**Kick-off: benchtop autosampler for gas bags**

Environmental and process laboratories collect gas in one-litre foil bags and feed them to a chromatograph by hand. We want a catalogue instrument that takes gas from the bags one after another and injects it unattended. We plan 200 a year.

**Capacity and sampling**
- 36 sample bags and 4 standard gases, the standards also in bags. A filled bag weighs 50 g, is about 205 mm long, has a 5 to 6 mm stem and stands no more than 0.15 bar.
- Permanent gases and light hydrocarbons, unheated.
- 0.4 ml injected at room pressure, ready within 2 minutes of the previous injection. Carry-over below 0.5 %.
- If power fails, every bag must be shut off.

**On the bench**
- At most 500 × 500 mm, rear fittings included, but without bags, cords and tubes. At most 750 mm high, to stand under a shelf.
- At most 18 kg without bags.
- It stands with its back to a wall. The operator must reach every bag position from the front without moving the instrument.
- Connecting a bag pushes straight in with up to 20 N. Nothing may tip or turn away.

**Connections**
- Carrier gas in and out on 1/16 inch tube; nitrogen at 1 to 7 bar and exhaust on 1/8 inch tube.
- RS485, and isolated start and ready contacts.
- 230 V mains, 60 W. Electrical safety to IEC 61010-1.

**Life**
- Dry indoor laboratory, 15 to 30 °C.
- Shipping shocks of 25 g in the packaging.
- Whatever serves a single bag position must be replaceable without taking down the positions above it.

We are an instrument maker with a machine shop, printers, a welding bay and assembly benches. Outside firms supply castings, mouldings, sheet metal, gears, circuit boards, extrusions, rubber parts, springs and coatings.

# The design

## Forty bags in half a metre of bench

The height allows three rows of bags above a base. Twelve ports in a row at 82 mm pitch make a flat panel 980 mm wide, twice the limit. Wrapped round a hexagon, two to a face, they fit a tower 224 mm across flats. The back then has to come to the front, so the tower turns.

| Question | Chosen | Rejected, and why |
|---|---|---|
| Arrangement | Hexagonal tower, turned by hand | Flat panel: 980 mm wide. Fixed tower: rear ports face the wall |
| Choosing a bag | One solenoid valve per port, in the tower | Moving needle: needs driven axes and exactly placed bags. Selector valve in the base: 40 tubes cross the turning joint |
| Crossing the joint | Coiled bundle, limited swing | Rotary union and slip rings: sliding seals in the sample path |
| Tower structure | Decks on pillars, removable walls | Load-bearing walls: cannot come off without unstacking |

Three bag tiers of 140 mm stand on a 112 mm tier for the four standards. With base, feet, gap and lid the height is 15 + 87 + 8 + 112 + 420 + 2 = 644 mm.

## A push at the highest port

The highest port is 595 mm above the bench. There, 20 N tips with 11.9 N m. At an estimated 13 kg, and 176 mm from the axis to the line between two feet, the weight resists with 22 N m. Feet kept under the tower would leave about 13 N m, so the base is wider: 406 mm across flats, 450 mm over its cut corners.

In the lowest tier the same push gives 9.7 N m. Its four pillars share this unevenly, and a rear one takes about 77 N. Over the 3.4 mm² of its M2.5 screw that is 23 MPa.

Below the tower, six posts of 12 mm carry the bearing's screws straight down to the base floor, so a push on the tower hardly bends the 3 mm top. The felt pads described below do bend it: their 156 N presses 31 mm inside the posts. That is 156 × 31 / 2π = 770 N mm on the 46 × 3 mm ring round its centre hole, or 11 MPa.

## Turning, holding and stopping

The bearing is a bought ring with one row of balls, 170 mm outside. A loose thrust ring would lift: six felt pads under the tower push up with 6 × 26 = 156 N, more than the tower's estimated 90 N weight.

The pads are 9 mm thick in an 8 mm gap, on a 47 mm radius. With friction taken as 0.35 they hold 156 × 0.047 × 0.35 = 2.6 N m. A 20 N push on a port 41 mm off a face's middle turns with 0.82 N m. At a tower corner, a hand needs about 20 N to turn it. No motor or reducer is needed.

Two pins in rubber sleeves stop the tower at 170° each way. The rear face therefore stops 10° short of square to the operator, which still leaves its ports in reach. If someone forces the tower until the feet slip, at 16 N m, the pins on their 96 mm radius see 167 N.

## Four lines through a turning joint

Sample line, nitrogen line, earth lead and a cable for 24 V and data form one 8 mm bundle. It winds 2.3 turns between a hub on the tower and a drum under the base top. The swing of ±0.47 turn asks for 1.9 to 2.8. About 660 mm of bundle would make 3.4 turns tight on the hub (31 mm mean radius) and 1.6 against the drum wall (65 mm), so neither end pulls it taut.

The hub is nylon powder, tumbled smooth where the bundle slides. The drum is printed in PETG.

## Gas path and valve banks

Each tier has a 316 hexagon bar, 41 mm across flats and 52 mm long. Its faces are 23.7 mm wide and take 22 mm valves, two per face, which gives twelve stations round one central gallery. Bar stock brings the hexagon, and the valves seat on its flats.

In the lowest tier the stations serve four standards, three tier isolation valves and nitrogen, and four are blanked. All solenoid valves are closed at rest.

Gas goes from bag to filter, port valve, gallery, common line, injection valve and loop, then to pressure sensor, needle valve and pump. At 0.2 l/min, 2.5 m of 1 mm bore costs about 0.06 bar by laminar flow. It holds 2 ml, renewed in 0.6 s.

Before each bag the path is filled with nitrogen and evacuated five times. If each evacuation leaves a third, 0.33⁵ = 0.4 % remains. The regulator gives 0.05 bar and a relief valve opens at 0.1 bar, both below the bag's limit.

Before injection the pump stops and a vent valve lets the loop settle at room pressure. The pump rides on four 1.5 N/mm mounts: with 0.2 kg that is 28 Hz, clear of its 50 Hz running speed.

## Pieces and how 200 a year shapes them

The walls, decks and cable drum repeat too seldom to call for moulds. Flat and folded sheet carries most of the design. Aluminium is needed for the mass: in steel, the two base plates alone would add 5 kg and bring the instrument to its limit.

| Pieces | Material | Process and what it asks |
|---|---|---|
| Base floor, top | 5052-H32, 4 and 3 mm | Laser; drilled threads and countersinks; anodise |
| Base and tower walls | 5052-H32, 1.5 mm | Laser, fold, anodise; slits free each tab |
| Tier decks | 5052-H32, 2 mm (lowest floor 3) | Laser, fold, drill, anodise |
| Strips, doors, hatch, lid | 5052-H32, 1.5 mm (lid 2) | Laser, anodise |
| Brackets | 5052-H32, 2 mm | Laser, one fold |
| Posts, pillars | 6061-T6 | Sawn bar, faced and tapped |
| Manifolds | 316 | Sawn hexagon, milled and drilled |
| Vent block | 6061-T6 | Milled |
| Hub, drum | PA12, PETG | Printed |
| Stop pins, sleeves | 303 steel, NBR | Turned; cut from hose |
| Bank feet, port flanges | 5052-H32, 3 mm | Laser, drilled |
| Port tubes | Silicone | Cut from hose |
| Pads, labels | Felt, PET | Die cut |
| Boards | FR4 | Bought to our layout |

The two ports on a face sit 47 and 93 mm up. Together that is the tier height, so one wall piece turned upside down is also the opposite half.

Bought parts include valves, fittings, bulkheads, filters, pump, injection valve, bearing, regulator, relief valve, sensor, supply, inlet and fan.

## Power and leads

The 24 V, 4.5 A supply feeds fused branches. Airing a whole tier with the pump on draws about 2 A, or 48 W; the injection actuator adds 1 A for a quarter second, so the controller turns it only with the tier's valves shut. One cable with 24 V and data feeds a chain of four driver boards, so 44 valves need no separate leads through the joint. The front button cuts every drive through a relay. Earth studs bond floor, walls, top and tower.

## Building it, and getting back in

1. Fit out the base floor, then add its walls.
2. On the bench, join top, bearing and lowest tier frame. Wind the bundle in full view and fit the drum.
3. Lower this onto the base and couple the bundle through the hatch.
4. Stack the tiers, join their lines while the frame is open, then add walls, strips and doors.

For service, with the strip off, a half wall loses six screws and comes 90 mm out sideways on slack tubes, with its filters. Once its tubes are unhooked, the valves behind it face a straight driver. Driver boards come out behind the doors. Loop, injection valve and pump are behind the hatch.

## Check against the brief

| Target | Verdict |
|---|---|
| 36 bags and 4 standards | Ports: met, 3 × 12 and 4. Room for 36 filled bags at once: to be laid out, as only five are drawn, then to be tested; 205 mm bags overlap tiers 140 mm apart |
| Bag stems, 50 g bags | 4.5 mm tube bore stretches over 5 to 6 mm stems; grip to be tested |
| 0.4 ml at room pressure | Loop sized for it; to be tested |
| 2 minutes, 0.5 % carry-over | To be tested; about a minute expected |
| Shut on power failure | Met: each of the 40 ports has its own valve, closed at rest |
| 0.15 bar bag limit | Met in normal running, at 0.05 bar. Relief valve against a failed regulator: to be tested, once the inlet has a restrictor; at 7 bar its 1.3 mm bore could pass over twice what the relief valve's 2.5 mm bore lets out at 0.15 bar |
| 500 × 500 × 750 mm | Met: 450 × 427 × 644 mm |
| 18 kg | 13 kg estimated; to be weighed |
| Reach from the front | Ports: met, with the rear face 10° off square. Room for filled bags to pass the wall behind: to be tested; the 222 − 112 = 110 mm there takes at most one layer of 72 mm bags, and one bag as drawn reaches about 130 mm out from its face. A rear spacer could add 500 − 427 = 73 mm |
| 20 N push | Tipping met, 22 against 11.9 N m. Holding by felt: to be tested |
| Connections | Gas: met, with two 1/16 and two 1/8 inch unions and a regulator for 7 bar. Data: two DE-9 sockets; the contacts' isolation on the main board is to be tested |
| 60 W | Steady 48 W at 24 V needs 80 % supply efficiency: to be tested. Turning the injection valve while a tier is aired would take 3 A, 72 W, so the controller turns it only with the tier's thirteen 0.1 A valves shut: 3 − 1.3 = 1.7 A, 41 W |
| IEC 61010-1 | To be tested |
| Dry room, 15 to 30 °C | To be tested at 30 °C, as only the base has a fan |
| 25 g shipping | To be tested; valve bank legs and decks are estimated to bear 30 g. The packing must hold the tower itself: 25 × 90 N at 0.27 m is about 600 N m, some sixty times the push that puts 23 MPa on a pillar's screw |
| Single-position service | Met for port, filter and valve: each tier's strip, door and half walls come off by themselves. Changing a tube at its manifold fitting: to be tested |

One weak spot is a choice: supply and main board are reached only by lifting off the top with the tower: sixteen screws and the bundle's couplings. The others stay open. Felt drag will change with wear; if it nears 0.82 N m, the pads must be thicker. Silicone port tubes take up heavier organics and let some gas through their walls; the effect on a waiting sample is to be tested, and a tighter hose chosen if it shows. The shipping margin of the valve banks is thin; should they bend, legs and decks must be stouter.

design.py (build123d, millimetres) builds the pieces and their assembly, and ends with product, the parts list, where each made piece names the folder of its shop programs. Its other words: bodies: what moves as one, the first standing still; joins: how the copies of a body hold; joints: a tree, each at 0 in the pose drawn; holds_by: the pair that keeps a setting, or hand, or load; stops: copies that meet at the end of a range; cables: drawn only; order: each copy with the way it comes from, and how far; show: about six seconds of the product at work; yearly: how many are made in a year; spec: the ratings, loads, sizes and flows of such a product; drives: what moves each axis; tools: tool points with their payload. Part 1 of 3:

FILE: design.py
"""Gas bag autosampler: 36 bag ports and 4 standard gas ports in a hexagonal tower that swivels on its base."""

import math
from collections import defaultdict
from itertools import count

from build123d import *


# Faces of a hexagon count from the front (0) to the right (1) and on round. On a face, u runs to the right, a outward from the axis.
FACES = range(6)
TAN30 = math.tan(math.radians(30))
CLEAR = {2.5: 2.9, 3: 3.4, 4: 4.5, 5: 5.5, 6: 6.3, 8: 8.3, 16: 16.3}  # clearance holes by thread; from M6 on, for panel fittings
PITCH = {2.5: 0.45, 3: 0.5, 4: 0.7, 5: 0.8, 6: 1, 8: 1, 16: 1}
SINK = 2.24  # ISO 10642 head, in diameters
CLINCH = {3: (4.2, 6.3, 1.5), 4: (5.4, 7.9, 2)}  # press nuts: hole, body, height
STANDOFF_H = 8  # press-in standoffs M3, from the sheet's far face
DRILL_POINT, MOUTH, EDGE = 140, 0.3, 0.5  # carbide drills; chamfers of tapped holes and of turned ends

# Walls: tabs are folded in between two relief slits; the plates' tongues lie in the notches that this leaves
WALL_T = 1.5
RELIEF = 1.5
SEAM = 0.8  # between the two halves of the base's wall
PLAY = 0.3  # round a plate inside its wall

# Base
FOOT_H, FOOT_R = 15, 203  # one under each corner
BASE_A, BASE_END, BASE_H = 203, 225, 87  # to the faces, to the cut corners, height
FLOOR_T, TOP_T = 4, 3
BASE_TAB_W, BASE_TAB_L, BASE_TAB_SCREW = 18, 18, 12
BASE_TABS = [(60 * k, u, BASE_TAB_W) for k in FACES for u in ((0,) if k in (0, 3) else (-70, 70))]  # face angle, u, width
EARTH_TAB = (300, -70, 34, 27)  # one lower tab is longer, for the front wall's earth stud: face angle, u, length, stud
FLOOR_Z = FOOT_H + FLOOR_T
TOP_Z = FOOT_H + BASE_H
PANEL_X = -92  # the column of button and lights
BUTTON_Z = 34
LIGHT_Z, LIGHT_PITCH, LIGHT_HOLE = 76, 14, 3.4
LIGHTS = [LIGHT_PITCH, 0, -LIGHT_PITCH]  # power, warning, ready

# Rear of the base, as (u, z) on face 3
INLET_AT, INLET_CUT, INLET_SCREW = (80, 58), (27.5, 47.5), 20  # IEC 60320 C14 with switch and fuse
DSUB_AT, DSUB_CUT, DSUB_SCREW = [(32, 44), (32, 74)], (19, 11), 12.5  # DE-9: RS485, chromatograph
NEEDLE_AT, WALL_STUDS = (-8, 58), {"inlet": (100, 26), "rear wall": (54, 26)}  # earth studs by their leads
CARRIER_AT, COLUMN_AT, EXHAUST_AT, NITROGEN_AT = (-45, 80), (-75, 80), (-45, 38), (-75, 38)
REGULATOR_AT = (-100, 60)
FAN_AT, FAN_S, FAN_T, FAN_P, FAN_BORE, FAN_HUB = (40, 62), 40, 10, 32, 37.4, 21  # on face 4; it blows out past the supply
HATCH_AT, HATCH_CUT, HATCH, HATCH_PITCH = (10, 59), (180, 58), (204, 70), (192, 46)  # on face 2, before pump, loom couplings and injection valve
SLOT_W, SLOT_PITCH, SLOT_L, SLOTS = 3, 6, 40, 15  # air inlet in the hatch, which keeps the loop at the room's temperature

# Inside the base
POST_D, POST_H, POST_THREAD = 12, BASE_H - FLOOR_T - TOP_T, 12
SUPPLY_A, SUPPLY_SIZE, SUPPLY_HOLES, SUPPLY_PITCH = 134, (129, 97, 30), (105, 77), 9.5
PUMP_AT, PUMP_HOLES = (-62, 140), (74, 40)  # u, a on face 2, as are the injection valve and the link bracket
PUMP_SHAFT_Z, PUMP_PORTS = 18, [(8, -17, 37.5), (24, -17, 37.5)]  # barb tips: inlet, outlet
INJECTOR_AT, INJECTOR_Z, INJECTOR_HOLES, INJECTOR_NECK = (43, 148), 40, 34, 18
INJECTOR_PORT_Z, INJECTOR_PORT_R, INJECTOR_TURN = 31, 20, 60
BRACKET_T = 2
VALVE_BRACKET, VALVE_BRACKET_HOLES = (52, 66, 26), [(17, -18), (17, 18)]  # width, height, foot
LIGHT_BRACKET, LIGHT_BRACKET_HOLES = (20, 77, 18), [(12, -5), (12, 5)]
LINK_AT, LINK_BRACKET, LINK_BRACKET_HOLES = (-3, 140), (24, 66, 18), [(12, -7), (12, 7)]  # where the loom is coupled to the base
LINK_SOCKET_Z, LINK_UNION_Z = 45, 17  # bus, nitrogen
LIGHT_BOARD, LIGHT_STAND, LIGHT_SCREWS, LIGHT_SOCKET = (-6, 28, 40), 7.4, [(22, -13), (22, 13)], (7, 0)  # about the middle light
VENT_AT, VENT_BLOCK, VENT_HOLES = (22, 125), (48, 30, 25), [(-14, -9), (14, -9)]
VENT_VALVE_X, SENSOR_X, SAMPLE_Z, EXHAUST_Z, VENT_THREAD = 6, -14, 14, 5, 8
HARNESS_CLIPS, CLIP_T, CLIP_SCREW = [(0, -52), (0, 58)], 1.2, 13
EARTH_STUDS = {(-42, 166): {"to rear wall": 10, "to supply": 215},  # on the floor, each with its leads and their angles
               (159, 88): {"to top": 30},  # just behind the hatch
               (-150, -75): {"to front wall": 180}}
TOP_STUD = (88, -38)
BOARD_T, BOARD_HOLE = 1.6, 3.2
LED_LEADS, LED_HOLE, LED_STAND = 2.54, 0.9, 4  # the lights stand on their leads, which yield to the wall's holes
MAIN_AT, MAIN_BOARD, MAIN_HOLES = (0, -135), (120, 80), [(x, y) for x in (-55, 0, 55) for y in (-35, 21)]
MAIN_SOCKETS = {"supply": (-47, 33), "rs485": (-33, 33), "remote": (-20, 33), "bus": (-2, 33), "sensor": (15, 33), "vent": (26, 33),
                "injector": (41, 33), "fan": (53, 6), "pump": (53, -12), "button": (-50, 2), "lights": (-51, -22)}

# Swivel
TURN, SWING = -8.5, 170
GAP = 8
RING_OD, RING_RACE, RING_ID, RING_H = 170, 140, 110, 7  # turntable bearing
OUTER_R, INNER_R = 78, 62  # its screw circles
STOP_R, STOP_D, STOP_H, BUFFER_D, BUFFER_BORE = 96, 10, 6.5, 17, 9  # a pin under the tower meets one on the base, each in a rubber sleeve
PAD_R, PAD_D, PAD_T, PAD_ANGLES = 47, 15, 9, range(30, 360, 60)  # hard wool felt under the tower, squeezed by a ninth to 26 N each: 2.6 N m of drag

# The loom winds and unwinds between a hub that turns with the tower and a drum that hangs under the base top
LOOM_D, HARNESS_D, TOP_HOLE = 8, 10, 78
HUB_R, HUB_H, HUB_STUDS, HUB_CLIP_ANGLE, HUB_CLIP_Z = 26, 66, [(0, -13), (0, 13)], 180, -38  # heights from the tower's underside
PRINT_WALL, PRINT_SEAT = 2, 3  # walls; under nuts and screws
SLEEVE_ANGLE, SLEEVE_HOLE, SLEEVE_BORE, SLEEVE_SLOT, SLEEVE_Z = 270, 14, 9, 5, (-5, 4.5)  # the hub's lining of the loom's hole in the tower floor
DRUM_R, DRUM_Z, DRUM_EAR_R, DRUM_EAR_W, DRUM_EARS = 71, 40, 79, 10, (90, 210, 330)
DRUM_H = TOP_Z - STANDOFF_H - DRUM_Z
COIL_R, COIL_TURNS = (HUB_R + CLIP_T + LOOM_D / 2, 44, 64), 2  # at the hub, between, and at the drum; whole turns
EXIT_ANGLE, EXIT_SLOT, EXIT_CLIP = 60, (8, 50), 46  # the loom leaves the drum on a tangent: its slot and clip along that line

# Tower
TOWER_A, LOW_H, TIER_H, TIERS = 112, 112, 140, 3
TOWER_FLOOR_T, DECK_T, LID_T = 3, 2, 2
TAB_L, TONGUE_PLAY = 14, 1.2  # the play lets a wall slip off its tongues aslant
TOWER_TABS = [(0, u, 13) for u in (-46, 46)] + [(60 * k, 0, 93) for k in (1, 5)]
STRIP_W, STRIP_GAP, STRIP_SCREW_U, STRIP_SCREW_Z = 58, 0.6, 22.5, 8
DOOR_W, DOOR_SCREW_U = 104, 45  # each tier's service door, in the rear face
COVERS, WALL_LUGS = [(0, 56, STRIP_SCREW_U), (3, 100, DOOR_SCREW_U)], [(k, 100, DOOR_SCREW_U) for k in (2, 4)]  # face, width, screws
LUGS, LUG_H = COVERS + WALL_LUGS, 14  # on the decks, behind strip, door and the two rear side faces
RIM = STRIP_GAP / 2  # walls and covers end this far short of a tier's ends, so that each comes off by itself
RETURN_A, RETURN_U, RETURN_HOLE = 101, 17, 4  # a wall's edge is folded in beside the strip, and on into a flange behind it
RETURN_RELIEF = 0.75  # the fold stops short of the decks; its corner cuts reach this far past the bend
PILLAR, PILLAR_THREAD, PILLAR_SCREW, REAR_PILLAR_R = 8, 10, 22, 112  # four square pillars carry each roof: side, end threads, cross holes from the ends
WALL_SLIP, WALL_PULL = (1.4, -2), 90  # a right-hand wall's way off its tongues, and how far sideways its tubes then let it come
JOINT_R = 100  # six M4 between tiers
ROOF_HOLE = 130
BAG_PORTS = [(-41, 47), (41, 93)]  # u, z on every face
STANDARD_PORTS = {1: (-28, 84), 2: (-28, 84), 4: (28, 84), 5: (28, 84)}  # A to D by face
PORT_SCREW = 14
FLANGE = (38, 14, 3)  # backs the wall at the standard ports
LABEL, LABEL_CORNER, LABEL_OFF = (16, 8, 0.2), 1.5, 23.5
FLANGE_NUT_H = 2  # a lock nut under the head of each of their screws
BARB_ROOT, BARB_TIP, BARB_D, BARB_CREST = 5, 19, 5.5, 5.9  # from the wall's face; shank and crest
NECK_FLATS, NECK_D, NECK_L, PORT_HOLE = 7, 9, 1.3, (7.2, 9.3)  # a port's neck has two flats, and so has its hole in the wall
BULKHEAD_STUB, FILTER_THREAD, FILTER_L = 17, 5, 18  # a filter screws on behind every port
FILTER_DEPTH = BULKHEAD_STUB - FILTER_THREAD
TUBE_OD, TUBE_ID, TUBE_END = 7.5, 4.5, 48  # it grips bag stems of 5 to 6 mm
TUBED = [(0, 2, 0), (0, 5, 0), (1, 0, 1), (1, 1, 0), (1, 1, 1), (1, 2, 0), (1, 4, 1), (1, 5, 0), (1, 5, 1), (2, 0, 0)]  # tier, face, port

# Valve banks
MANIFOLD_AF, MANIFOLD_L, ROW_Z = 41, 52, 9
INLET_R, INLET_DEPTH, PORT_THREAD, CROSS_D = 13, 14, 6, 1.8
OUTLET_DEPTH, CROSS_DEPTH = MANIFOLD_AF / 2 - 1.5, MANIFOLD_AF / 2 - INLET_R
GALLERY_DEPTH = MANIFOLD_L / 2 + ROW_Z + 1.5  # it ends at the upper row, and leaves no pocket
LEG_R, LEG_ANGLES, LEG_THREAD, LEG_H, LOW_LEG_H = 18, (60, 180, 300), 7, 40, 30
BANK_FOOT_T, BANK_SCREW_R, BANK_FOOT_EDGE = 3, 38, 12  # a screw outside each leg holds the foot down
VALVE_FLANGE, VALVE_D, VALVE_H, VALVE_INLET, VALVE_LIFT = (22, 17, 8), 15, 36, 4.5, 0.5
VALVE_SCREWS, VALVE_THREAD = [(-8.5, -5), (8.5, 5)], 5
VALVE_PIN, VALVE_PIN_D, VALVE_PIN_L, PIN_DEPTH = (6, -5.5), 1.6, 1.5, 2.5  # the valve seats only one way round
SEAL_D, SEAL_T, SEAL_RECESS = 5, 1, 0.8  # squeezed by a fifth
SMALL_TUBE, LARGE_TUBE, FITTING_H, FITTING_BORE = 1.6, 3.2, 11, 1.3  # compression fittings for 1/16 and 1/8 inch tube
HOSE_BARB_L, HOSE_BORE = 9, 2
RISER_R, LINES_ANGLE, BUS_ANGLE, LINE_PITCH = 46, 120, 0, 2.6  # the tier lines and the bus cable pass the decks between two rows of valves
BIGHT, BIGHT_A = 55, (60, 72)  # each port tube's slack hangs in a U beside its valve: its depth from the port, and its two legs
LINE_UNIONS, LINE_UNION_A, LINE_UNION_Z = (16, 28, 40), 98, 62  # each tier line parts behind the short door: u, a, z
ISOLATION_FACES, PURGE_FACE = (2, 3, 4), 0  # lower row of the lowest bank
TOWER_STUD = (5, 46)  # face, a
GROMMET = (20, 15, 25)  # hole, bore, lip; a tube's nut passes through it
DRIVER_A, DRIVER_BOARD, DRIVER_HOLES = 80, (88, 40), (78, 32)  # it lies just behind the door, and comes out through it
SOCKET_PITCH, SOCKET_PINS, SOCKET_Y, BUS_IN, BUS_OUT = 6.5, 2, -7.5, (-22, -15.5), (0, -15.5)  # the valves' sockets are JST PH, the bus's XH
LEAD_SIDES = {-1: [(3, 0), (2, 0), (2, 1), (1, 0), (1, 1), (0, 0)], 1: [(3, 1), (4, 0), (4, 1), (5, 0), (5, 1), (0, 1)]}  # valves (face, row) by socket, from the board's middle outward
LEAD_A, LEAD_PITCH, LEAD_Z, BUS_Z = 62, 1.5, 22, (34, 41)  # the valves' leads run round the bank side by side, under the bus's way in and out
GALLERIES = [(VALVE_INLET, SAMPLE_Z), (0, EXHAUST_Z)]  # y, z in the vent block

# Bought parts
FOOT_D, FOOT_TIP, FOOT_HOLE, FOOT_SINK, FOOT_SEAT, FOOT_WASHER = 20, 17, 4.3, 9, 4.2, 10.6
RING_T, RING_WIRE, NUT_M4_H, LOCK_T, WASHER_T = 0.75, (17, 0, 1.65), 3.2, 0.5, 0.8
MOUNT_D, MOUNT_WAIST, MOUNT_H, MOUNT_PLATE, MOUNT_THREAD = 10, 5.5, 20, 1.5, 4  # the pump rides on them at 28 Hz, and runs at 50
SUPPLY_STEP, SUPPLY_THREAD, COVER_HINGE = 17, 4, (47.8, 0, 29.5)  # the terminals' end; how deep a screw may enter
SEAT_Z, PLUNGER_D, PLUNGER_L = 4, 6, 17
UNION_INSIDE, UNION_OUTSIDE, NEEDLE_PORT, SENSOR_H = 22, 15, (6 + HOSE_BARB_L, 0, -17), 30
REGULATOR, REGULATOR_PORT = (26, 36, 30), 9  # the inlet lies below its middle, the outlet above
EARTH_BLADE = (8, 0, 13)
PUMP_FOOT_T, PUMP_LEAD, ACTUATOR = 2, (-42, 0, 27), (48, 48, 70)
DSUB_DEEP, BUTTON_DEEP, BUTTON_TRAVEL = 11, 33, 2.5
INLET_TABS = {"live": (-7, -15.5), "neutral": (7, -15.5), "earth": (0, -11.5), "live in": (-4, 10.5), "neutral in": (4, 10.5), "live out": (-4, 17.5), "neutral out": (4, 17.5)}
INLET_T, INLET_DEEP, ROCKER_Y, ROCKER_TILT = 3, 32, 14, 9

# Bags of one litre, filled
BAG_L, BAG_W, BAG_H, BAG_SEAM, BAG_INSIDE = 205, 112, 36, 0.5, 0.98
BAG_VALVE_AT, BAG_VALVE_TILT, BAG_VALVE_D, BAG_VALVE_SUNK = (-72, 17, 16), 35, 11, 6
STEM_Z, STEM_D, STEM_L, STEM_GRIP = 13, 5.6, 28, 10
# port; which of its valves; the tube's roll, bend and bent length; the valve's turn on its stem; the bag's turn on the valve; the spare valve's turn
BAGS = [((3, 5, 0), -1, -89, 40, 25, 128, 173, 195), ((3, 0, 1), 1, -101, 38, 39, -178, -93, 80), ((3, 3, 0), 1, 207, 44, 24, -136, 221, 180),
        ((1, 2, 1), 1, -106, 88, 29, -30, 206, 180), ((0, 4, 0), 1, -87, 14, 29, 60, 255, 0)]

UP, DOWN = (Align.CENTER, Align.CENTER, Align.MIN), (Align.CENTER, Align.CENTER, Align.MAX)
FLIP = Rot(180, 0, 0)


def at(face, u, a, z=0):
    return Vector(u, -a, z).rotate(Axis.Z, 60 * face)


def polar(r, angle, z=0):
    return Vector(r, 0, z).rotate(Axis.Z, angle)


def ring(r, angles=range(0, 360, 60)):
    return [polar(r, angle) for angle in angles]


def face_plane(angle, a):
    """The outside of a wall: x is u, y is up."""
    return Plane(at(angle / 60, 0, a), at(angle / 60, 1, 0), at(angle / 60, 0, 1))


def grid(place, size):
    return [(place * Pos(x, y)).position for x in (-size[0] / 2, size[0] / 2) for y in (-size[1] / 2, size[1] / 2)]


def behind_hatch(u, a):
    """A place on the base floor: x is u, and y points inward."""
    return Rot(0, 0, 120) * Pos(u, -a)


def tab_screws(tabs, a):
    return [at(angle / 60, u, a) for angle, u, _ in tabs]


# Places in the base, on z = 0
SUPPLY = Rot(0, 0, 240) * Pos(0, -SUPPLY_A) * Rot(0, 0, 180)
PUMP = behind_hatch(*PUMP_AT)
INJECTOR_FOOT = behind_hatch(*INJECTOR_AT) * Rot(0, 0, -90)
LINK_FOOT = behind_hatch(*LINK_AT) * Rot(0, 0, -90)
EXIT = Rot(0, 0, EXIT_ANGLE) * Pos(COIL_R[2], 0)  # the loom runs along its -y
LIGHT_BOARD_Y = -BASE_A + WALL_T + LIGHT_STAND + BOARD_T
LIGHT_FOOT = Pos(PANEL_X + LIGHT_SCREWS[0][0], LIGHT_BOARD_Y + STANDOFF_H - BRACKET_T) * Rot(0, 0, 90)
CLIP_STUDS = [Vector(p) + (CLIP_SCREW, 0) for p in HARNESS_CLIPS]
VALVE_BRACKET_SCREWS = [(INJECTOR_FOOT * Pos(*p)).position for p in VALVE_BRACKET_HOLES]
LIGHT_BRACKET_SCREWS = [(LIGHT_FOOT * Pos(*p)).position for p in LIGHT_BRACKET_HOLES]
LINK_BRACKET_SCREWS = [(LINK_FOOT * Pos(*p)).position for p in LINK_BRACKET_HOLES]
VENT_SCREWS = [Vector(VENT_AT) + Vector(p) for p in VENT_HOLES]
MAIN_SCREWS = [Vector(MAIN_AT) + Vector(p) for p in MAIN_HOLES]
BASE_SCREWS = tab_screws(BASE_TABS, BASE_A - BASE_TAB_SCREW)
FLOOR_CUT = [(CLEAR[5], ring(OUTER_R)), (CLEAR[4], VENT_SCREWS + grid(PUMP, PUMP_HOLES)), (CLEAR[3], grid(SUPPLY, SUPPLY_HOLES))]
FLOOR_PRESSED = [(CLINCH[3][0], MAIN_SCREWS), (4, [*map(Vector, EARTH_STUDS), *CLIP_STUDS])]
FLOOR_TAPPED = [(4, ring(FOOT_R) + VALVE_BRACKET_SCREWS), (3, LIGHT_BRACKET_SCREWS + LINK_BRACKET_SCREWS)]

# Places in a tier, on z = 0
PILLARS = [Pos(side * STRIP_SCREW_U, WALL_T + PILLAR / 2 - RETURN_A) for side in (-1, 1)] + [Rot(0, 0, angle) * Pos(REAR_PILLAR_R, 0) for angle in (60, 120)]
DECK_SCREWS = [place.position for place in PILLARS]
BANK_SCREWS, RISERS = ring(BANK_SCREW_R, LEG_ANGLES), ring(RISER_R, (BUS_ANGLE, LINES_ANGLE))
DRIVER = Rot(0, 0, 180) * Pos(0, -DRIVER_A)
VALVE_SOCKETS = {valve: (side * (k + 0.5) * SOCKET_PITCH, SOCKET_Y) for side, valves in LEAD_SIDES.items() for k, valve in enumerate(valves)}

# A wall is a chain of panels: face angle, a, and u from and to, on its outside
TOWER_SIDE, BASE_SIDE = TOWER_A * TAN30, BASE_A * TAN30
CORNER_CUT = 2 * (2 * BASE_SIDE - BASE_END)
END_HALF = CORNER_CUT / 2 / TAN30
OPENING, DOORWAY = STRIP_W / 2 + STRIP_GAP, DOOR_W / 2 + STRIP_GAP
RIGHT_PANELS = [(0, RETURN_A, RETURN_U, OPENING), (-90, -OPENING, RETURN_A, TOWER_A),
                (0, TOWER_A, OPENING, TOWER_SIDE), (60, TOWER_A, -TOWER_SIDE, TOWER_SIDE), (120, TOWER_A, -TOWER_SIDE, TOWER_SIDE), (180, TOWER_A, -TOWER_SIDE, -DOORWAY)]
LEFT_PANELS = [(360 - angle, a, -u1, -u0) for angle, a, u0, u1 in reversed(RIGHT_PANELS)]
FRONT_PANELS = [(-90, BASE_END, SEAM / 2, END_HALF), (-60, BASE_A, CORNER_CUT - BASE_SIDE, BASE_SIDE), (0, BASE_A, -BASE_SIDE, BASE_SIDE),
                (60, BASE_A, -BASE_SIDE, BASE_SIDE - CORNER_CUT), (90, BASE_END, -END_HALF, -SEAM / 2)]
REAR_PANELS = [(angle + 180, *rest) for angle, *rest in FRONT_PANELS]


def on_panel(panel, angle, u):
    return (panel[0] - angle) % 360 == 0 and panel[2] < u < panel[3]


def on_wall(panels, items):
    """Those of the items (face angle, u, ...) that lie on these panels."""
    return [item for item in items if any(on_panel(panel, *item[:2]) for panel in panels)]


def return_levels(height, floor_t):
    """The heights in a tier at which a wall's flange is screwed to its pillar."""
    return floor_t + PILLAR_SCREW, height - DECK_T - PILLAR_SCREW


def tower_holes(ports, height, floor_t):
    holes = [(60 * k, u, z, *PORT_HOLE) for k, u, z in ports]
    holes += [(60 * k, u + side, z, CLEAR[2.5], CLEAR[2.5]) for k, u, z in ports if k not in (0, 3) for side in (-PORT_SCREW, PORT_SCREW)]
    holes += [(60 * k, side * u, z, CLEAR[3], CLEAR[3]) for k, _, u in WALL_LUGS for side in (-1, 1) for z in (STRIP_SCREW_Z, height - STRIP_SCREW_Z)]
    holes += [(0, side * STRIP_SCREW_U, z, RETURN_HOLE, RETURN_HOLE) for side in (-1, 1) for z in return_levels(height, floor_t)]
    return [(angle, u, z - RIM, w, h) for angle, u, z, w, h in holes]


def base_hole(face, place, w, h=None, du=0, dz=0):
    return 60 * face, place[0] + du, place[1] + dz - FOOT_H, w, h or w


# Openings in the walls: face angle, u, height above the wall's edge, width, height
TIER_OPENINGS = tower_holes([(k, *port) for k in FACES for port in BAG_PORTS], TIER_H, DECK_T)
LOW_OPENINGS = tower_holes([(k, *port) for k, port in STANDARD_PORTS.items()], LOW_H, TOWER_FLOOR_T)
BASE_OPENINGS = [
    base_hole(0, (PANEL_X, BUTTON_Z), CLEAR[16]),
    *[base_hole(0, (PANEL_X, LIGHT_Z), LIGHT_HOLE, dz=dz) for dz in LIGHTS],
    base_hole(3, INLET_AT, *INLET_CUT),
    *[base_hole(3, place, 4) for place in WALL_STUDS.values()],
    *[base_hole(3, INLET_AT, CLEAR[3], du=du) for du in (-INLET_SCREW, INLET_SCREW)],
    *[base_hole(3, place, *DSUB_CUT) for place in DSUB_AT],
    *[base_hole(3, place, 3.1, du=du) for place in DSUB_AT for du in (-DSUB_SCREW, DSUB_SCREW)],
    *[base_hole(3, place, CLEAR[8]) for place in (NEEDLE_AT, CARRIER_AT, COLUMN_AT, EXHAUST_AT, NITROGEN_AT)],
    base_hole(3, REGULATOR_AT, CLEAR[16]),
    *[base_hole(4, FAN_AT, CLEAR[3], du=p.X, dz=p.Y) for p in grid(Pos(), (FAN_P, FAN_P))],
    *[base_hole(4, FAN_AT, SLOT_W, h, du=(k - 2.5) * SLOT_PITCH) for k, h in enumerate((20, 32, 36, 36, 32, 20))],
    base_hole(2, HATCH_AT, *HATCH_CUT),
    *[base_hole(2, HATCH_AT, CLINCH[3][0], du=p.X, dz=p.Y) for p in grid(Pos(), HATCH_PITCH)],
]
TIER_WALL = dict(height=TIER_H - 2 * RIM, plates=(DECK_T, DECK_T), tabs=TOWER_TABS, reach=TAB_L, openings=TIER_OPENINGS, returned=OPENING + 2 * WALL_T + RETURN_RELIEF)
LOW_WALL = dict(TIER_WALL, height=LOW_H - 2 * RIM, plates=(TOWER_FLOOR_T, DECK_T), openings=LOW_OPENINGS)
BASE_WALL = dict(height=BASE_H, plates=(FLOOR_T, TOP_T), tabs=BASE_TABS, reach=BASE_TAB_L, screw=BASE_TAB_SCREW, openings=BASE_OPENINGS)

# Decks: thickness, and holes by diameter
BANK_HOLES = [(CLINCH[4][0], BANK_SCREWS), (CLINCH[3][0], grid(DRIVER, DRIVER_HOLES))]
TOWER_FLOOR = dict(t=TOWER_FLOOR_T, lug_hole=3, holes=BANK_HOLES + [(SLEEVE_HOLE, [polar(COIL_R[0], SLEEVE_ANGLE)]), (CLEAR[5], ring(INNER_R)), (CLEAR[4], [polar(STOP_R, 0)]),
                                                                    (4, [at(TOWER_STUD[0], 0, TOWER_STUD[1]), *HUB_STUDS])])
TIER_FLOOR = dict(t=DECK_T, lug_hole=CLINCH[3][0], holes=BANK_HOLES + [(CLEAR[4], ring(JOINT_R)), (GROMMET[0], RISERS)])
TIER_ROOF = dict(t=DECK_T, lug_hole=CLINCH[3][0], holes=[(ROOF_HOLE, [Vector()]), (CLINCH[4][0], ring(JOINT_R))])


# ---------------------------------------------------------------- sheet metal

def opening(w, h):
    """A round hole, a port's hole with its two flats, an upright slot or a window."""
    with BuildSketch() as sketch:
        if w == h:
            Circle(w / 2)
        elif (w, h) == PORT_HOLE:
            Circle(h / 2)
            Rectangle(w, 2 * h, mode=Mode.INTERSECT)
        elif w == SLOT_W:
            SlotOverall(h, w, rotation=90)
        else:
            RectangleRounded(w, h, 2)
    return sketch.sketch


def notch(width, depth, slit):
    """What is cut from an edge along x, into +y, to free a tab whose bend ends at depth."""
    with BuildSketch() as sketch:
        Rectangle(width + 2 * slit, 2 * depth)
        with GridLocations(width + slit, 0, 2, 1), Locations((0, depth)):
            Circle(slit / 2)
    return sketch.sketch


def folded(t, along_x, along_y):
    """The section of a square bend with an inside radius of t; its outer corner is the origin."""
    with BuildSketch() as sketch:
        Polygon((0, 0), (along_x, 0), (along_x, t), (t, t), (t, along_y), (0, along_y), align=None)
        for corner, radius in (((0, 0), 2 * t), ((t, t), t)):
            fillet(sketch.vertices().sort_by_distance(corner)[0], radius)
    return sketch.sketch


def wall(panels, height, plates, tabs, reach, openings, screw=None, earth_tab=None, returned=None):
    """screw: how far in the tabs take a press nut. returned: up to this u, the edge that is folded in behind the strip is cut back to pass between the decks."""
    turns = [math.tan(math.radians(b[0] - a[0]) / 2) for a, b in zip(panels, panels[1:])]
    first = panels[0]
    outer, inner = ([at(first[0] / 60, first[2], first[1] - t)] + [at(angle / 60, u1 - t * turn, a - t) for (angle, a, _, u1), turn in zip(panels, turns + [0])] for t in (0, WALL_T))
    a = panels[len(panels) // 2][1]
    tabs = on_wall(panels, tabs)
    with BuildPart() as part:
        with BuildSketch() as plan:
            Polygon(*outer, *reversed(inner), align=None)
            for outside, inside, turn in zip(outer[1:], inner[1:], turns):
                for corner, radius in zip((outside, inside) if turn > 0 else (inside, outside), (2 * WALL_T, WALL_T)):
                    fillet(plan.vertices().sort_by_distance(corner)[0], radius)
        extrude(amount=height)
        for panel in (panel for panel in panels if on_wall([panel], tabs + openings)):
            with BuildSketch(face_plane(*panel[:2])):
                for _, u, width in on_wall([panel], tabs):
                    with Locations((u, 0)):
                        add(notch(width, plates[0] + 2 * WALL_T, RELIEF))
                    with Locations((u, height)):
                        add(notch(width, plates[1] + 2 * WALL_T, RELIEF), rotation=180)
                for _, u, z, w, h in on_wall([panel], openings):
                    with Locations((u, z)):
                        add(opening(w, h))
            extrude(amount=-WALL_T, mode=Mode.SUBTRACT)
        if returned:
            with BuildSketch(face_plane(0, a)):
                for z, plate in zip((0, height), plates):
                    with Locations((0, z)):
                        RectangleRounded(2 * returned, 2 * plate, RETURN_RELIEF)
            extrude(amount=RETURN_A - WALL_T - a, mode=Mode.SUBTRACT)
        for angle, u, width in tabs:
            for z, way in ((plates[0], 1), (height - plates[1], -1)):
                with BuildSketch(Plane(at(angle / 60, u, a, z), at(angle / 60, 0, -1), at(angle / 60, way, 0))):
                    add(folded(WALL_T, reach, 3 * WALL_T))
                extrude(amount=width / 2, both=True)
        for angle, u, length, stud in [earth_tab] if earth_tab else []:
            with BuildSketch(Plane(at(angle / 60, u, a, plates[0]), at(angle / 60, 0, -1), (0, 0, 1))):
                Polygon(*[(x, y * BASE_TAB_W / 2) for x, y in ((screw, -1), (length, -1), (length, 1), (screw, 1))], align=None)
                with Locations((stud, 0)):
                    Circle(4 / 2, mode=Mode.SUBTRACT)
            extrude(amount=WALL_T)
        if screw:
            with Locations(*tab_screws(tabs, a - screw)):
                Cylinder(CLINCH[3][0] / 2, height, align=UP, mode=Mode.SUBTRACT)
    return part.part


def make_base_wall_front():
    return wall(FRONT_PANELS, **BASE_WALL, earth_tab=EARTH_TAB)


def make_base_wall_rear():
    return wall(REAR_PANELS, **BASE_WALL)


def make_low_wall_right():
    return wall(RIGHT_PANELS, **LOW_WALL)


def make_low_wall_left():
    return wall(LEFT_PANELS, **LOW_WALL)


def make_tier_wall():
    """The right half of a bag tier; turned upside down it is the left half. It slides in between the decks from the side, and takes six screws."""
    return wall(RIGHT_PANELS, **TIER_WALL)


def plate_outline(a, tabs, end=None, tongue_play=PLAY):
    with BuildSketch() as sketch:
        RegularPolygon(a - WALL_T - PLAY, 6, major_radius=False)
        if end:
            Rectangle(2 * (end - WALL_T - PLAY), 2 * a, mode=Mode.INTERSECT)
        fillet(sketch.vertices(), 2)
        for angle, u, width in tabs:
            with Locations(Rot(0, 0, angle) * Pos(u, WALL_T - a)):
                RectangleRounded(width + 2 * (RELIEF - tongue_play), 2 * WALL_T, 0.5)
    return sketch.sketch


def make_base_floor():
    with BuildPart() as floor:
        with BuildSketch():
            add(plate_outline(BASE_A, BASE_TABS, BASE_END))
            for d, places in FLOOR_CUT + FLOOR_PRESSED + FLOOR_TAPPED:
                with Locations(*places):
                    Circle(d / 2, mode=Mode.SUBTRACT)
        extrude(amount=FLOOR_T)
        with Locations(*[Pos(p) * FLIP for p in BASE_SCREWS]):
            CounterSinkHole(CLEAR[3] / 2, 3 * SINK / 2, counter_sink_angle=90)
    return floor.part


def make_base_top():
    with BuildPart() as top:
        with BuildSketch():
            add(plate_outline(BASE_A, BASE_TABS, BASE_END))
            Circle(TOP_HOLE / 2, mode=Mode.SUBTRACT)
            for d, places in ((CLEAR[5], ring(OUTER_R)), (CLEAR[4], [(-STOP_R, 0)]), (4, [TOP_STUD]), (CLINCH[3][0], ring(DRUM_EAR_R, DRUM_EARS))):
                with Locations(*places):
                    Circle(d / 2, mode=Mode.SUBTRACT)
        extrude(amount=TOP_T)
        with Locations((0, 0, TOP_T)), Locations(*BASE_SCREWS):
            CounterSinkHole(CLEAR[3] / 2, 3 * SINK / 2, counter_sink_angle=90)
    return top.part


def deck_outline(t, holes):
    """The flat part of a deck, up to the bends of its lugs. The rear edge is set back from corner to corner, where the walls' ends pass it."""
    with BuildSketch() as sketch:
        add(plate_outline(TOWER_A, TOWER_TABS, tongue_play=TONGUE_PLAY))
        for face, width, _ in LUGS:
            with Locations(Rot(0, 0, 60 * face) * Pos(0, WALL_T - TOWER_A)):
                add(notch(width, 2 * t, t), mode=Mode.SUBTRACT)
        with Locations((0, TOWER_A - WALL_T)):
            Rectangle(2 * TOWER_A, 4 * t, mode=Mode.SUBTRACT)
        for d, places in holes:
            with Locations(*places):
                Circle(d / 2, mode=Mode.SUBTRACT)
    return sketch.sketch


def deck(t, holes, lug_hole):
    """A tier's floor or roof, its outer face on z = 0, with the lugs that take the screws of strip, door and walls."""
    with BuildPart() as part:
        extrude(deck_outline(t, holes), amount=t)
        for face, width, screw_u in LUGS:
            with BuildSketch(Plane(at(face, 0, TOWER_A - WALL_T), at(face, 0, -1), at(face, 1, 0))):
                add(folded(t, 3 * t, LUG_H))
            extrude(amount=width / 2, both=True)
            with BuildSketch(face_plane(60 * face, TOWER_A - WALL_T)), Locations((0, STRIP_SCREW_Z)), GridLocations(2 * screw_u, 0, 2, 1):
                Circle(lug_hole / 2)
            extrude(amount=-t, mode=Mode.SUBTRACT)
        with Locations(*[Pos(p) * FLIP for p in DECK_SCREWS]):
            CounterSinkHole(CLEAR[2.5] / 2, 2.5 * SINK / 2, counter_sink_angle=90)
    return part.part


def make_tower_floor():
    return deck(**TOWER_FLOOR)


def make_tier_floor():
    return deck(**TIER_FLOOR)


def make_tier_roof():
    return deck(**TIER_ROOF)


def make_lid():
    with BuildPart() as lid:
        with BuildSketch() as outline:
            RegularPolygon(TOWER_A, 6, major_radius=False)
            fillet(outline.vertices(), 8)
        extrude(amount=LID_T)
        with Locations((0, 0, LID_T)), Locations(*DECK_SCREWS):
            CounterSinkHole(CLEAR[2.5] / 2, 2.5 * SINK / 2, counter_sink_angle=90)
    return lid.part


def cover(width, height, screw_u, ports=()):
    with BuildPart() as part:
        with BuildSketch():
            RectangleRounded(width, height - STRIP_GAP, 0.5)
            with GridLocations(2 * screw_u, height - 2 * STRIP_SCREW_Z, 2, 2):
                Circle(CLEAR[3] / 2, mode=Mode.SUBTRACT)
            for u, z in ports:
                with Locations((u, z - height / 2)):
                    add(opening(*PORT_HOLE), mode=Mode.SUBTRACT)
        extrude(amount=WALL_T)
    return part.part


def make_strip():
    return cover(STRIP_W, TIER_H, STRIP_SCREW_U)


def make_short_strip():
    return cover(STRIP_W, LOW_H, STRIP_SCREW_U)


def make_door():
    return cover(DOOR_W, TIER_H, DOOR_SCREW_U, BAG_PORTS)


def make_short_door():
    return cover(DOOR_W, LOW_H, DOOR_SCREW_U)


def make_hatch():
    with BuildPart() as hatch:
        with BuildSketch():
            RectangleRounded(*HATCH, 3)
            with GridLocations(*HATCH_PITCH, 2, 2):
                Circle(CLEAR[3] / 2, mode=Mode.SUBTRACT)
            with Locations((INJECTOR_AT[0] - HATCH_AT[0], 0)), GridLocations(SLOT_PITCH, 0, SLOTS, 1):
                SlotOverall(SLOT_L, SLOT_W, rotation=90, mode=Mode.SUBTRACT)
        extrude(amount=WALL_T)
    return hatch.part


def make_bank_foot():
    """A jolt from any side loads it with 0.7 N m per g, which bends it by under 5 MPa between a leg and its screw: it bears 40 g, and legs and deck 30."""
    with BuildPart() as foot:
        with BuildSketch():
            Polygon(*BANK_SCREWS, align=None)
            offset(amount=BANK_FOOT_EDGE)
            with Locations(*BANK_SCREWS):
                Circle(CLEAR[4] / 2, mode=Mode.SUBTRACT)
            with Locations(Rot(0, 0, SLEEVE_ANGLE) * Pos(COIL_R[0], 0)):
                SlotCenterPoint((SLEEVE_HOLE / 2, 0), (0, 0), SLEEVE_HOLE + 2, mode=Mode.SUBTRACT)  # clears the loom in the lowest tier
        extrude(amount=BANK_FOOT_T)
        with Locations(*[Pos(p) * FLIP for p in ring(LEG_R, LEG_ANGLES)]):
            CounterSinkHole(CLEAR[3] / 2, 3 * SINK / 2, counter_sink_angle=90)
    return foot.part


def make_port_flange():
    with BuildPart() as flange:
        with BuildSketch():
            SlotOverall(*FLANGE[:2])
            Circle(CLEAR[6] / 2, mode=Mode.SUBTRACT)
            with GridLocations(2 * PORT_SCREW, 0, 2, 1):
                Circle(2.5 / 2, mode=Mode.SUBTRACT)  # M2.5
        extrude(amount=FLANGE[2])
    return flange.part


def bracket(size, foot_holes, d, upright):
    """An angle with its back on x = 0 and its foot toward +x; upright is what is cut from the back."""
    with BuildPart() as part:
        with BuildSketch(Plane.XZ):
            add(folded(BRACKET_T, size[2], size[1]))
        extrude(amount=size[0] / 2, both=True)
        with Locations(*foot_holes):
            Hole(d / 2)
        extrude(Plane.YZ * upright, amount=BRACKET_T, dir=(1, 0, 0), mode=Mode.SUBTRACT)
    return part.part


def valve_bracket_cuts():
    with BuildSketch() as cuts:
        SlotCenterPoint((0, VALVE_BRACKET[1]), (0, INJECTOR_Z), INJECTOR_NECK + 0.4)
        with Locations((0, INJECTOR_Z)), GridLocations(INJECTOR_HOLES, INJECTOR_HOLES, 2, 2):
            Circle(CLEAR[4] / 2)
    return cuts.sketch


def light_bracket_cuts():
    with BuildSketch() as cuts:
        with Locations(*[(0, LIGHT_Z - FLOOR_Z + y) for _, y in LIGHT_SCREWS]):
            Circle(CLINCH[3][0] / 2)
    return cuts.sketch


def link_bracket_cuts():
    with BuildSketch() as cuts:
        with Locations((0, LINK_SOCKET_Z)):
            RectangleRounded(*DSUB_CUT, 2, rotation=90)
            with GridLocations(0, 2 * DSUB_SCREW, 1, 2):
                Circle(3.1 / 2)
        with Locations((0, LINK_UNION_Z)):
            Circle(CLEAR[8] / 2)
    return cuts.sketch


def make_link_bracket():
    return bracket(LINK_BRACKET, LINK_BRACKET_HOLES, CLEAR[3], link_bracket_cuts())


def make_valve_bracket():
    return bracket(VALVE_BRACKET, VALVE_BRACKET_HOLES, CLEAR[4], valve_bracket_cuts())


def make_light_bracket():
    return bracket(LIGHT_BRACKET, LIGHT_BRACKET_HOLES, CLEAR[3], light_bracket_cuts())


# ---------------------------------------------------------------- machined and cut pieces

def drilling(d, depth, thread=None, thread_depth=0):
    """A drilled hole down from z = 0 with the drill's point, and its thread at the major diameter."""
    tip = d / 2 / math.tan(math.radians(DRILL_POINT / 2))
    mouth = [(d / 2, -thread_depth), (thread / 2, -thread_depth), (thread / 2, -MOUTH), (thread / 2 + MOUTH, 0)] if thread else [(d / 2, 0)]
    with BuildPart() as hole:
        with BuildSketch(Plane.XZ):
            Polygon((0, 0), (0, -depth - tip), (d / 2, -depth), *mouth, align=None)
        revolve(axis=Axis.Z)
    return hole.part


def tapping(thread, thread_depth, depth=None):
    return drilling(thread - PITCH[thread], depth or thread_depth + 2 * PITCH[thread], thread, thread_depth)


def station(face, row):
    """A valve's seat on the manifold: row 0 is the lower one. The valve's +y points to the near end."""
    return face_plane(60 * face, MANIFOLD_AF / 2).location * Rot(0, 0, 0 if row else 180) * Pos(0, ROW_Z)


def manifold_end(row):
    return Pos(0, 0, MANIFOLD_L / 2) if row else Pos(0, 0, -MANIFOLD_L / 2) * FLIP


def make_manifold():
    """Twelve inlets, each through its valve into the gallery on the axis."""
    with BuildPart() as manifold:
        with BuildSketch():
            RegularPolygon(MANIFOLD_AF / 2, 6, major_radius=False)
        extrude(amount=MANIFOLD_L / 2, both=True)
        with Locations(manifold_end(0)):
            add(tapping(5, PORT_THREAD, GALLERY_DEPTH), mode=Mode.SUBTRACT)
        with Locations(manifold_end(0), manifold_end(1)):
            with Locations(*[at(k, 0, INLET_R) for k in FACES]):
                add(tapping(5, PORT_THREAD, INLET_DEPTH), mode=Mode.SUBTRACT)
        with Locations(*[Pos(p) * manifold_end(0) for p in ring(LEG_R, LEG_ANGLES)]):
            add(tapping(3, LEG_THREAD), mode=Mode.SUBTRACT)
        with Locations(*[station(k, row) for k in FACES for row in (0, 1)]):
            add(drilling(CROSS_D, OUTLET_DEPTH), mode=Mode.SUBTRACT)
            with Locations((0, VALVE_INLET)):
                add(drilling(CROSS_D, CROSS_DEPTH), mode=Mode.SUBTRACT)
            with Locations(*VALVE_SCREWS):
                add(tapping(2.5, VALVE_THREAD), mode=Mode.SUBTRACT)
            with Locations(VALVE_PIN):
                add(drilling(CROSS_D, PIN_DEPTH), mode=Mode.SUBTRACT)
    return manifold.part


def vent_port(gallery, side):
    return Pos(side * VENT_BLOCK[0] / 2, *GALLERIES[gallery]) * Rot(0, 90 * side, 0)


def make_vent_block():
    """The sample gallery carries the pressure sensor; the vent valve opens it to the exhaust gallery below."""
    length, _, height = VENT_BLOCK
    with BuildPart() as block:
        Box(*VENT_BLOCK, align=UP)
        with Locations(*[vent_port(gallery, side) for gallery in (0, 1) for side in (-1, 1)]):
            add(tapping(5, PORT_THREAD, length / 2 + 1), mode=Mode.SUBTRACT)
        for y, z in GALLERIES:
            with Locations((VENT_VALVE_X, y, height)):
                add(drilling(CROSS_D, height - z - 1), mode=Mode.SUBTRACT)
        with Locations((VENT_VALVE_X, 0, height)):
            with Locations(*VALVE_SCREWS):
                add(tapping(2.5, VALVE_THREAD), mode=Mode.SUBTRACT)
            with Locations(VALVE_PIN):
                add(drilling(CROSS_D, PIN_DEPTH), mode=Mode.SUBTRACT)
        with Locations((SENSOR_X, VALVE_INLET, height)):
            add(tapping(5, PORT_THREAD, height - SAMPLE_Z - 0.5), mode=Mode.SUBTRACT)
        with Locations(*[Pos(*p) * FLIP for p in VENT_HOLES]):
            add(tapping(4, VENT_THREAD), mode=Mode.SUBTRACT)
    return block.part


def make_post():
    with BuildPart() as post:
        Cylinder(POST_D / 2, POST_H, align=UP)
        chamfer(post.edges().filter_by(GeomType.CIRCLE), EDGE)
        with Locations(Pos(0, 0, POST_H), FLIP):
            add(tapping(5, POST_THREAD), mode=Mode.SUBTRACT)
    return post.part


def pillar(length):
    """Tapped M2.5 at both ends for the decks, and M3 across for a wall's flange. It fits either way up and in any of the four places."""
    r = PILLAR / math.sqrt(2)
    with BuildPart() as part:
        Box(PILLAR, PILLAR, length, align=UP)
        add(turned((0, 0), (r - EDGE, 0), (r + EDGE, 2 * EDGE), (r + EDGE, length - 2 * EDGE), (r - EDGE, length), (0, length)), mode=Mode.INTERSECT)
        with Locations(Pos(0, 0, length), FLIP):
            add(tapping(2.5, PILLAR_THREAD), mode=Mode.SUBTRACT)
        with Locations(*[Pos(0, 0, z) * Rot(90, 0, 0) for z in (PILLAR_SCREW, length - PILLAR_SCREW)]):
            Cylinder(3 / 2, PILLAR, mode=Mode.SUBTRACT)  # M3
    return part.part


def make_pillar():
    return pillar(TIER_H - 2 * DECK_T)


def make_short_pillar():
    return pillar(LOW_H - TOWER_FLOOR_T - DECK_T)


def make_stop_pin():
    with BuildPart() as pin:
        Cylinder(STOP_D / 2, STOP_H, align=DOWN)
        chamfer(pin.edges().filter_by(GeomType.CIRCLE), EDGE)
        Hole(4 / 2)  # M4
        chamfer(pin.edges().filter_by(GeomType.CIRCLE).sort_by(SortBy.RADIUS)[:2], MOUTH)
    return pin.part


def make_buffer():
    with BuildPart() as buffer:
        Cylinder(BUFFER_D / 2, STOP_H, align=DOWN)
        Hole(BUFFER_BORE / 2)
    return buffer.part


def make_friction_pad():
    with BuildPart() as pad:
        Cylinder(PAD_D / 2, PAD_T, align=UP)
    return pad.part


def make_label():
    with BuildPart() as label:
        with BuildSketch():
            RectangleRounded(*LABEL[:2], LABEL_CORNER)
        extrude(amount=LABEL[2])
    return label.part


def make_port_tube():
    with BuildPart() as tube:
        Cylinder(TUBE_OD / 2, TUBE_END - BARB_ROOT, align=UP)
        Hole(TUBE_ID / 2)
    return tube.part


# ---------------------------------------------------------------- printed pieces

def hub_clip():
    """The loom clip's seat on the hub, its foot upward."""
    return Plane(polar(HUB_R, HUB_CLIP_ANGLE, HUB_CLIP_Z), (0, 0, 1), polar(1, HUB_CLIP_ANGLE)).location


def make_loom_hub():
    """It hangs from the tower floor, on z = 0. Its sleeve lines the loom's hole and clocks it; the lines are laid in through the sleeve's slot."""
    low, high = SLEEVE_Z
    sleeve_d = SLEEVE_HOLE - 0.4
    with BuildPart() as hub:
        Cylinder(HUB_R, HUB_H, align=DOWN)
        fillet(hub.edges().sort_by(Axis.Z)[0], 1)
        with Locations(Rot(0, 0, SLEEVE_ANGLE) * Pos(COIL_R[0], 0, low)):
            Box(sleeve_d / 2, sleeve_d, -low, align=(Align.MAX, Align.CENTER, Align.MIN))
            add(turned((0, 0), (sleeve_d / 2, 0), (sleeve_d / 2, high - low - EDGE), (sleeve_d / 2 - EDGE, high - low), (0, high - low)))
            add(turned((0, 0), (SLEEVE_BORE / 2 + EDGE, 0), (SLEEVE_BORE / 2, 1.5), (SLEEVE_BORE / 2, high - low - 1.5), (SLEEVE_BORE / 2 + EDGE, high - low), (0, high - low)), mode=Mode.SUBTRACT)
            Box(sleeve_d, SLEEVE_SLOT, high - low, align=(Align.MIN, Align.CENTER, Align.MIN), mode=Mode.SUBTRACT)
        with Locations((0, 0, -PRINT_SEAT)):
            Cylinder(HUB_R - PRINT_WALL, HUB_H, align=DOWN, mode=Mode.SUBTRACT)
        with Locations(*HUB_STUDS):
            Hole(CLEAR[4] / 2)
        with Locations(hub_clip() * Pos(CLIP_SCREW, 0)):
            Box(12, 12, PRINT_SEAT, align=DOWN)
            Cylinder(CLEAR[4] / 2, PRINT_SEAT, align=DOWN, mode=Mode.SUBTRACT)
    return hub.part

def make_loom_drum():
    """The coil lies on its floor and opens against its wall. The exit slot is open at the rim, and shows the coil."""
    start, end = EXIT_SLOT
    with BuildPart() as drum:
        Cylinder(DRUM_R, DRUM_H, align=UP)
        with BuildSketch(Plane.XY.offset(DRUM_H)):
            for angle in DRUM_EARS:
                SlotCenterPoint(polar(DRUM_R, angle), polar(DRUM_EAR_R, angle), DRUM_EAR_W)
            with Locations(*ring(DRUM_EAR_R, DRUM_EARS)):
                Circle(CLEAR[3] / 2, mode=Mode.SUBTRACT)
        extrude(amount=-PRINT_SEAT)
        with BuildSketch(), Locations(EXIT * Pos(0, -EXIT_CLIP)):
            SlotCenterPoint((0, 0), (CLIP_SCREW, 0), 14)
            with Locations((CLIP_SCREW, 0)):
                Circle(CLEAR[4] / 2, mode=Mode.SUBTRACT)
        extrude(amount=PRINT_WALL)
        with Locations((0, 0, PRINT_WALL)):
            Cylinder(DRUM_R - PRINT_WALL, DRUM_H, align=UP, mode=Mode.SUBTRACT)
            with Locations(EXIT * Pos(0, -(start + end) / 2)):
                Box(3 * LOOM_D, end - start, DRUM_H, align=UP, mode=Mode.SUBTRACT)
    return drum.part


# ---------------------------------------------------------------- circuit boards

def make_main_board():
    with BuildPart() as board:
        with BuildSketch():
            RectangleRounded(*MAIN_BOARD, 3)
            with Locations(*MAIN_HOLES):
                Circle(BOARD_HOLE / 2, mode=Mode.SUBTRACT)
        extrude(amount=BOARD_T)
    return board.part


def make_driver_board():
    with BuildPart() as board:
        with BuildSketch():
            RectangleRounded(*DRIVER_BOARD, 3)
            with GridLocations(*DRIVER_HOLES, 2, 2):
                Circle(BOARD_HOLE / 2, mode=Mode.SUBTRACT)
        extrude(amount=BOARD_T)
    return board.part


def make_light_board():
    left, right, height = LIGHT_BOARD
    with BuildPart() as board:
        with BuildSketch():
            with Locations(((left + right) / 2, 0)):
                RectangleRounded(right - left, height, 2)
            with Locations(*LIGHT_SCREWS):
                Circle(BOARD_HOLE / 2, mode=Mode.SUBTRACT)
            with Locations(*[(0, y) for y in LIGHTS]), GridLocations(LED_LEADS, 0, 2, 1):
                Circle(LED_HOLE / 2, mode=Mode.SUBTRACT)
        extrude(amount=BOARD_T)
    return board.part


# ---------------------------------------------------------------- bought parts

def turned(*profile):
    """A round body from its (r, z) outline."""
    with BuildPart() as part:
        with BuildSketch(Plane.XZ):
            Polygon(*profile, align=None)
        revolve(axis=Axis.Z)
    return part.part


def hexagon(across, z0, z1):
    with BuildPart() as part:
        with BuildSketch(Plane.XY.offset(z0)):
            RegularPolygon(across / 2, 6, major_radius=False)
        extrude(amount=z1 - z0)
    return part.part


def hose_barb():
    """A tail for soft hose 3 x 5, which it stretches by a fifth on its shank."""
    return turned((0, 0), (1.8, 0), (1.8, 5), (2.1, 5), (1.4, HOSE_BARB_L), (0, HOSE_BARB_L))


def compression_end(tube):
    """A compression joint for hard tube, on a fitting's hexagon: its nut drives a ferrule into a cone, and the tube bottoms at z = 0."""
    # Cone, ferrule and nut are drawn as one, drawn up on the tube
    across = 7 if tube == SMALL_TUBE else 8
    with BuildPart() as end:
        Cylinder(across / 2 - 1, 2, align=UP)
        add(hexagon(across, 2, FITTING_H - 3))
        Hole(tube / 2)
    return end.part


def make_screw(standard, d, length):
    head, high, key = {"ISO4762": {2.5: (4.5, 2.5, 2), 3: (5.5, 3, 2.5)}, "ISO7380": {3: (5.7, 1.65, 2), 4: (7.6, 2.2, 2.5), 5: (9.5, 2.75, 3)},
                       "ISO10642": {2.5: (5.6, 0, 1.5), 3: (6.72, 0, 2), 5: (11.2, 0, 3)}}[standard][d]
    r = head / 2
    crown = {"ISO4762": [(d / 2, 0), (r, 0), (r, 0.9 * high), (r - 0.1 * high, high)], "ISO10642": [(d / 2, d / 2 - r), (r, 0)],
             "ISO7380": [(d / 2, 0), (r, 0), (r, 0.15 * high), (0.8 * r, 0.65 * high), (0.45 * r, high)]}[standard]
    with BuildPart() as screw:
        add(turned((0, -length), (0.38 * d, -length), (d / 2, 0.12 * d - length), *crown, (0, high)))
        add(hexagon(key, high - 0.4 * d, high), mode=Mode.SUBTRACT)
    return screw.part


def make_nut(d, across, height):
    with BuildPart() as nut:
        add(hexagon(across, 0, height))
        Hole(d / 2)
    return nut.part


def make_lock_nut(d, across, height, overall):
    with BuildPart() as nut:
        add(hexagon(across, 0, height))
        add(turned((0, height), (0.47 * across, height), (0.4 * across, overall), (0, overall)))
        Hole(d / 2)
    return nut.part


def make_washer(bore, d, t):
    # Wave washers too are drawn flat
    return turned((bore / 2, 0), (d / 2, 0), (d / 2, t), (bore / 2, t))


def make_press_nut(d):
    shank, body, height = CLINCH[d]
    return turned((d / 2, -0.9), (shank / 2, -0.9), (shank / 2, 0), (body / 2, 0), (body / 2, height), (d / 2, height))


def make_standoff():
    return turned((1.5, 0), (CLINCH[3][0] / 2, 0), (CLINCH[3][0] / 2, STANDOFF_H), (1.5, STANDOFF_H))


def make_stud(length):
    """Self-clinching stud FH-M4, for a 4 mm hole."""
    # Its ribbed head sinks flush into the sheet, which flows into a groove under it and locks it; head and groove are not drawn
    return turned((0, 0), (2, 0), (2, length - 0.5), (1.55, length), (0, length))


def make_ring_terminal():
    with BuildPart() as terminal:
        with BuildSketch():
            Circle(4)
            Rectangle(7.5, 2.8, align=(Align.MIN, Align.CENTER))
            Circle(4.3 / 2, mode=Mode.SUBTRACT)
        extrude(amount=RING_T)
        with BuildSketch(Plane.YZ.offset(7)), Locations((0, RING_WIRE[2])):
            Circle(4.3 / 2)
            Circle(1.25, mode=Mode.SUBTRACT)
        extrude(amount=RING_WIRE[0] - 7)
    return terminal.part


def make_earth_tab():
    """A 6.3 mm blade, for a latching receptacle."""
    x, _, top = EARTH_BLADE
    with BuildPart() as tab:
        with BuildSketch(Plane.XZ), Locations(Pos(x + RING_T / 2, 0) * Rot(0, 0, 90)):
            add(folded(RING_T, top, x))
        extrude(amount=6.3 / 2, both=True)
        Cylinder(4, RING_T, align=UP)
        Hole(4.3 / 2)
    return tab.part


def make_toothed_washer():
    # Its teeth are twisted and bite through the anodising; they are drawn flat
    with BuildPart() as washer:
        with BuildSketch():
            Circle(4)
            Circle(4.3 / 2, mode=Mode.SUBTRACT)
            with PolarLocations(4, 10):
                Rectangle(1.8, 0.5, mode=Mode.SUBTRACT)
        extrude(amount=LOCK_T)
    return washer.part


def make_leg(length):
    with BuildPart() as leg:
        add(hexagon(5.5, 0, length))
        add(turned((0, -6), (1.2, -6), (1.5, -5.7), (1.5, -0.75), (1.2, -0.75), (1.2, 0), (0, 0)))
        with Locations((0, 0, length)):
            Hole(1.5, 6)
    return leg.part


def make_foot():
    with BuildPart() as foot:
        Cone(FOOT_TIP / 2, FOOT_D / 2, FOOT_H, align=DOWN)
        fillet(foot.edges().group_by(Axis.Z)[0], 2.5)
        with Locations(Pos(0, 0, -FOOT_H) * FLIP):
            CounterBoreHole(FOOT_HOLE / 2, FOOT_SINK / 2, FOOT_H - FOOT_SEAT)
        with Locations((0, 0, -FOOT_SEAT)):
            Cylinder(FOOT_WASHER / 2, 1, align=UP, mode=Mode.SUBTRACT)
    return foot.part


def make_foot_washer():
    return turned(*[(d / 2, z - FOOT_SEAT) for d, z in ((FOOT_HOLE, 0), (FOOT_WASHER, 0), (FOOT_WASHER, 1), (FOOT_HOLE, 1))])


def make_grommet(hole, bore, lip):
    """In a deck from z = -DECK_T to 0."""
    with BuildPart() as grommet:
        with Locations((0, 0, 1), (0, 0, -DECK_T - 1)):
            Cylinder(lip / 2, 2)
        fillet(grommet.edges(), 0.8)
        Cylinder(hole / 2, DECK_T, align=DOWN)
        Hole(bore / 2)
        rims = grommet.edges().filter_by(GeomType.CIRCLE).filter_by(lambda edge: abs(edge.radius - bore / 2) < 0.01)
        fillet(rims, 0.4)
    return grommet.part


def make_bearing_outer_ring():
    with BuildPart() as outer:
        add(turned((RING_RACE / 2 + 0.5, 0), (RING_OD / 2, 0), (RING_OD / 2, RING_H), (RING_RACE / 2 + 0.5, RING_H)))
        with Locations((0, 0, GAP / 2)):
            Torus(RING_RACE / 2, 2.03, mode=Mode.SUBTRACT)
        with Locations((0, 0, RING_H)), Locations(*ring(OUTER_R)):
            CounterSinkHole(CLEAR[5] / 2, 5 * SINK / 2, counter_sink_angle=90)
    return outer.part


def make_bearing_inner_ring():
    with BuildPart() as inner:
        add(turned((RING_ID / 2, GAP - RING_H), (RING_RACE / 2 - 0.5, GAP - RING_H), (RING_RACE / 2 - 0.5, GAP), (RING_ID / 2, GAP)))
        with Locations((0, 0, GAP / 2)):
            Torus(RING_RACE / 2, 2)  # the row of balls, as one ring
        with Locations(*ring(INNER_R)):
            Hole(5 / 2)
    return inner.part


def seal_outline(d):
    with BuildSketch() as sketch:
        SlotCenterPoint((0, VALVE_INLET / 2), (0, 0), d)
    return sketch.sketch


def make_blanking_plate():
    with BuildPart() as plate:
        Box(*VALVE_FLANGE, align=UP)
        extrude(seal_outline(SEAL_D + 0.6), amount=SEAL_RECESS, mode=Mode.SUBTRACT)
        with Locations(*VALVE_SCREWS):
            Hole(CLEAR[2.5] / 2)
        with Locations(VALVE_PIN):
            Cylinder(VALVE_PIN_D / 2, VALVE_PIN_L, align=DOWN)
        chamfer(plate.edges().sort_by(Axis.Z)[0], MOUTH)
    return plate.part
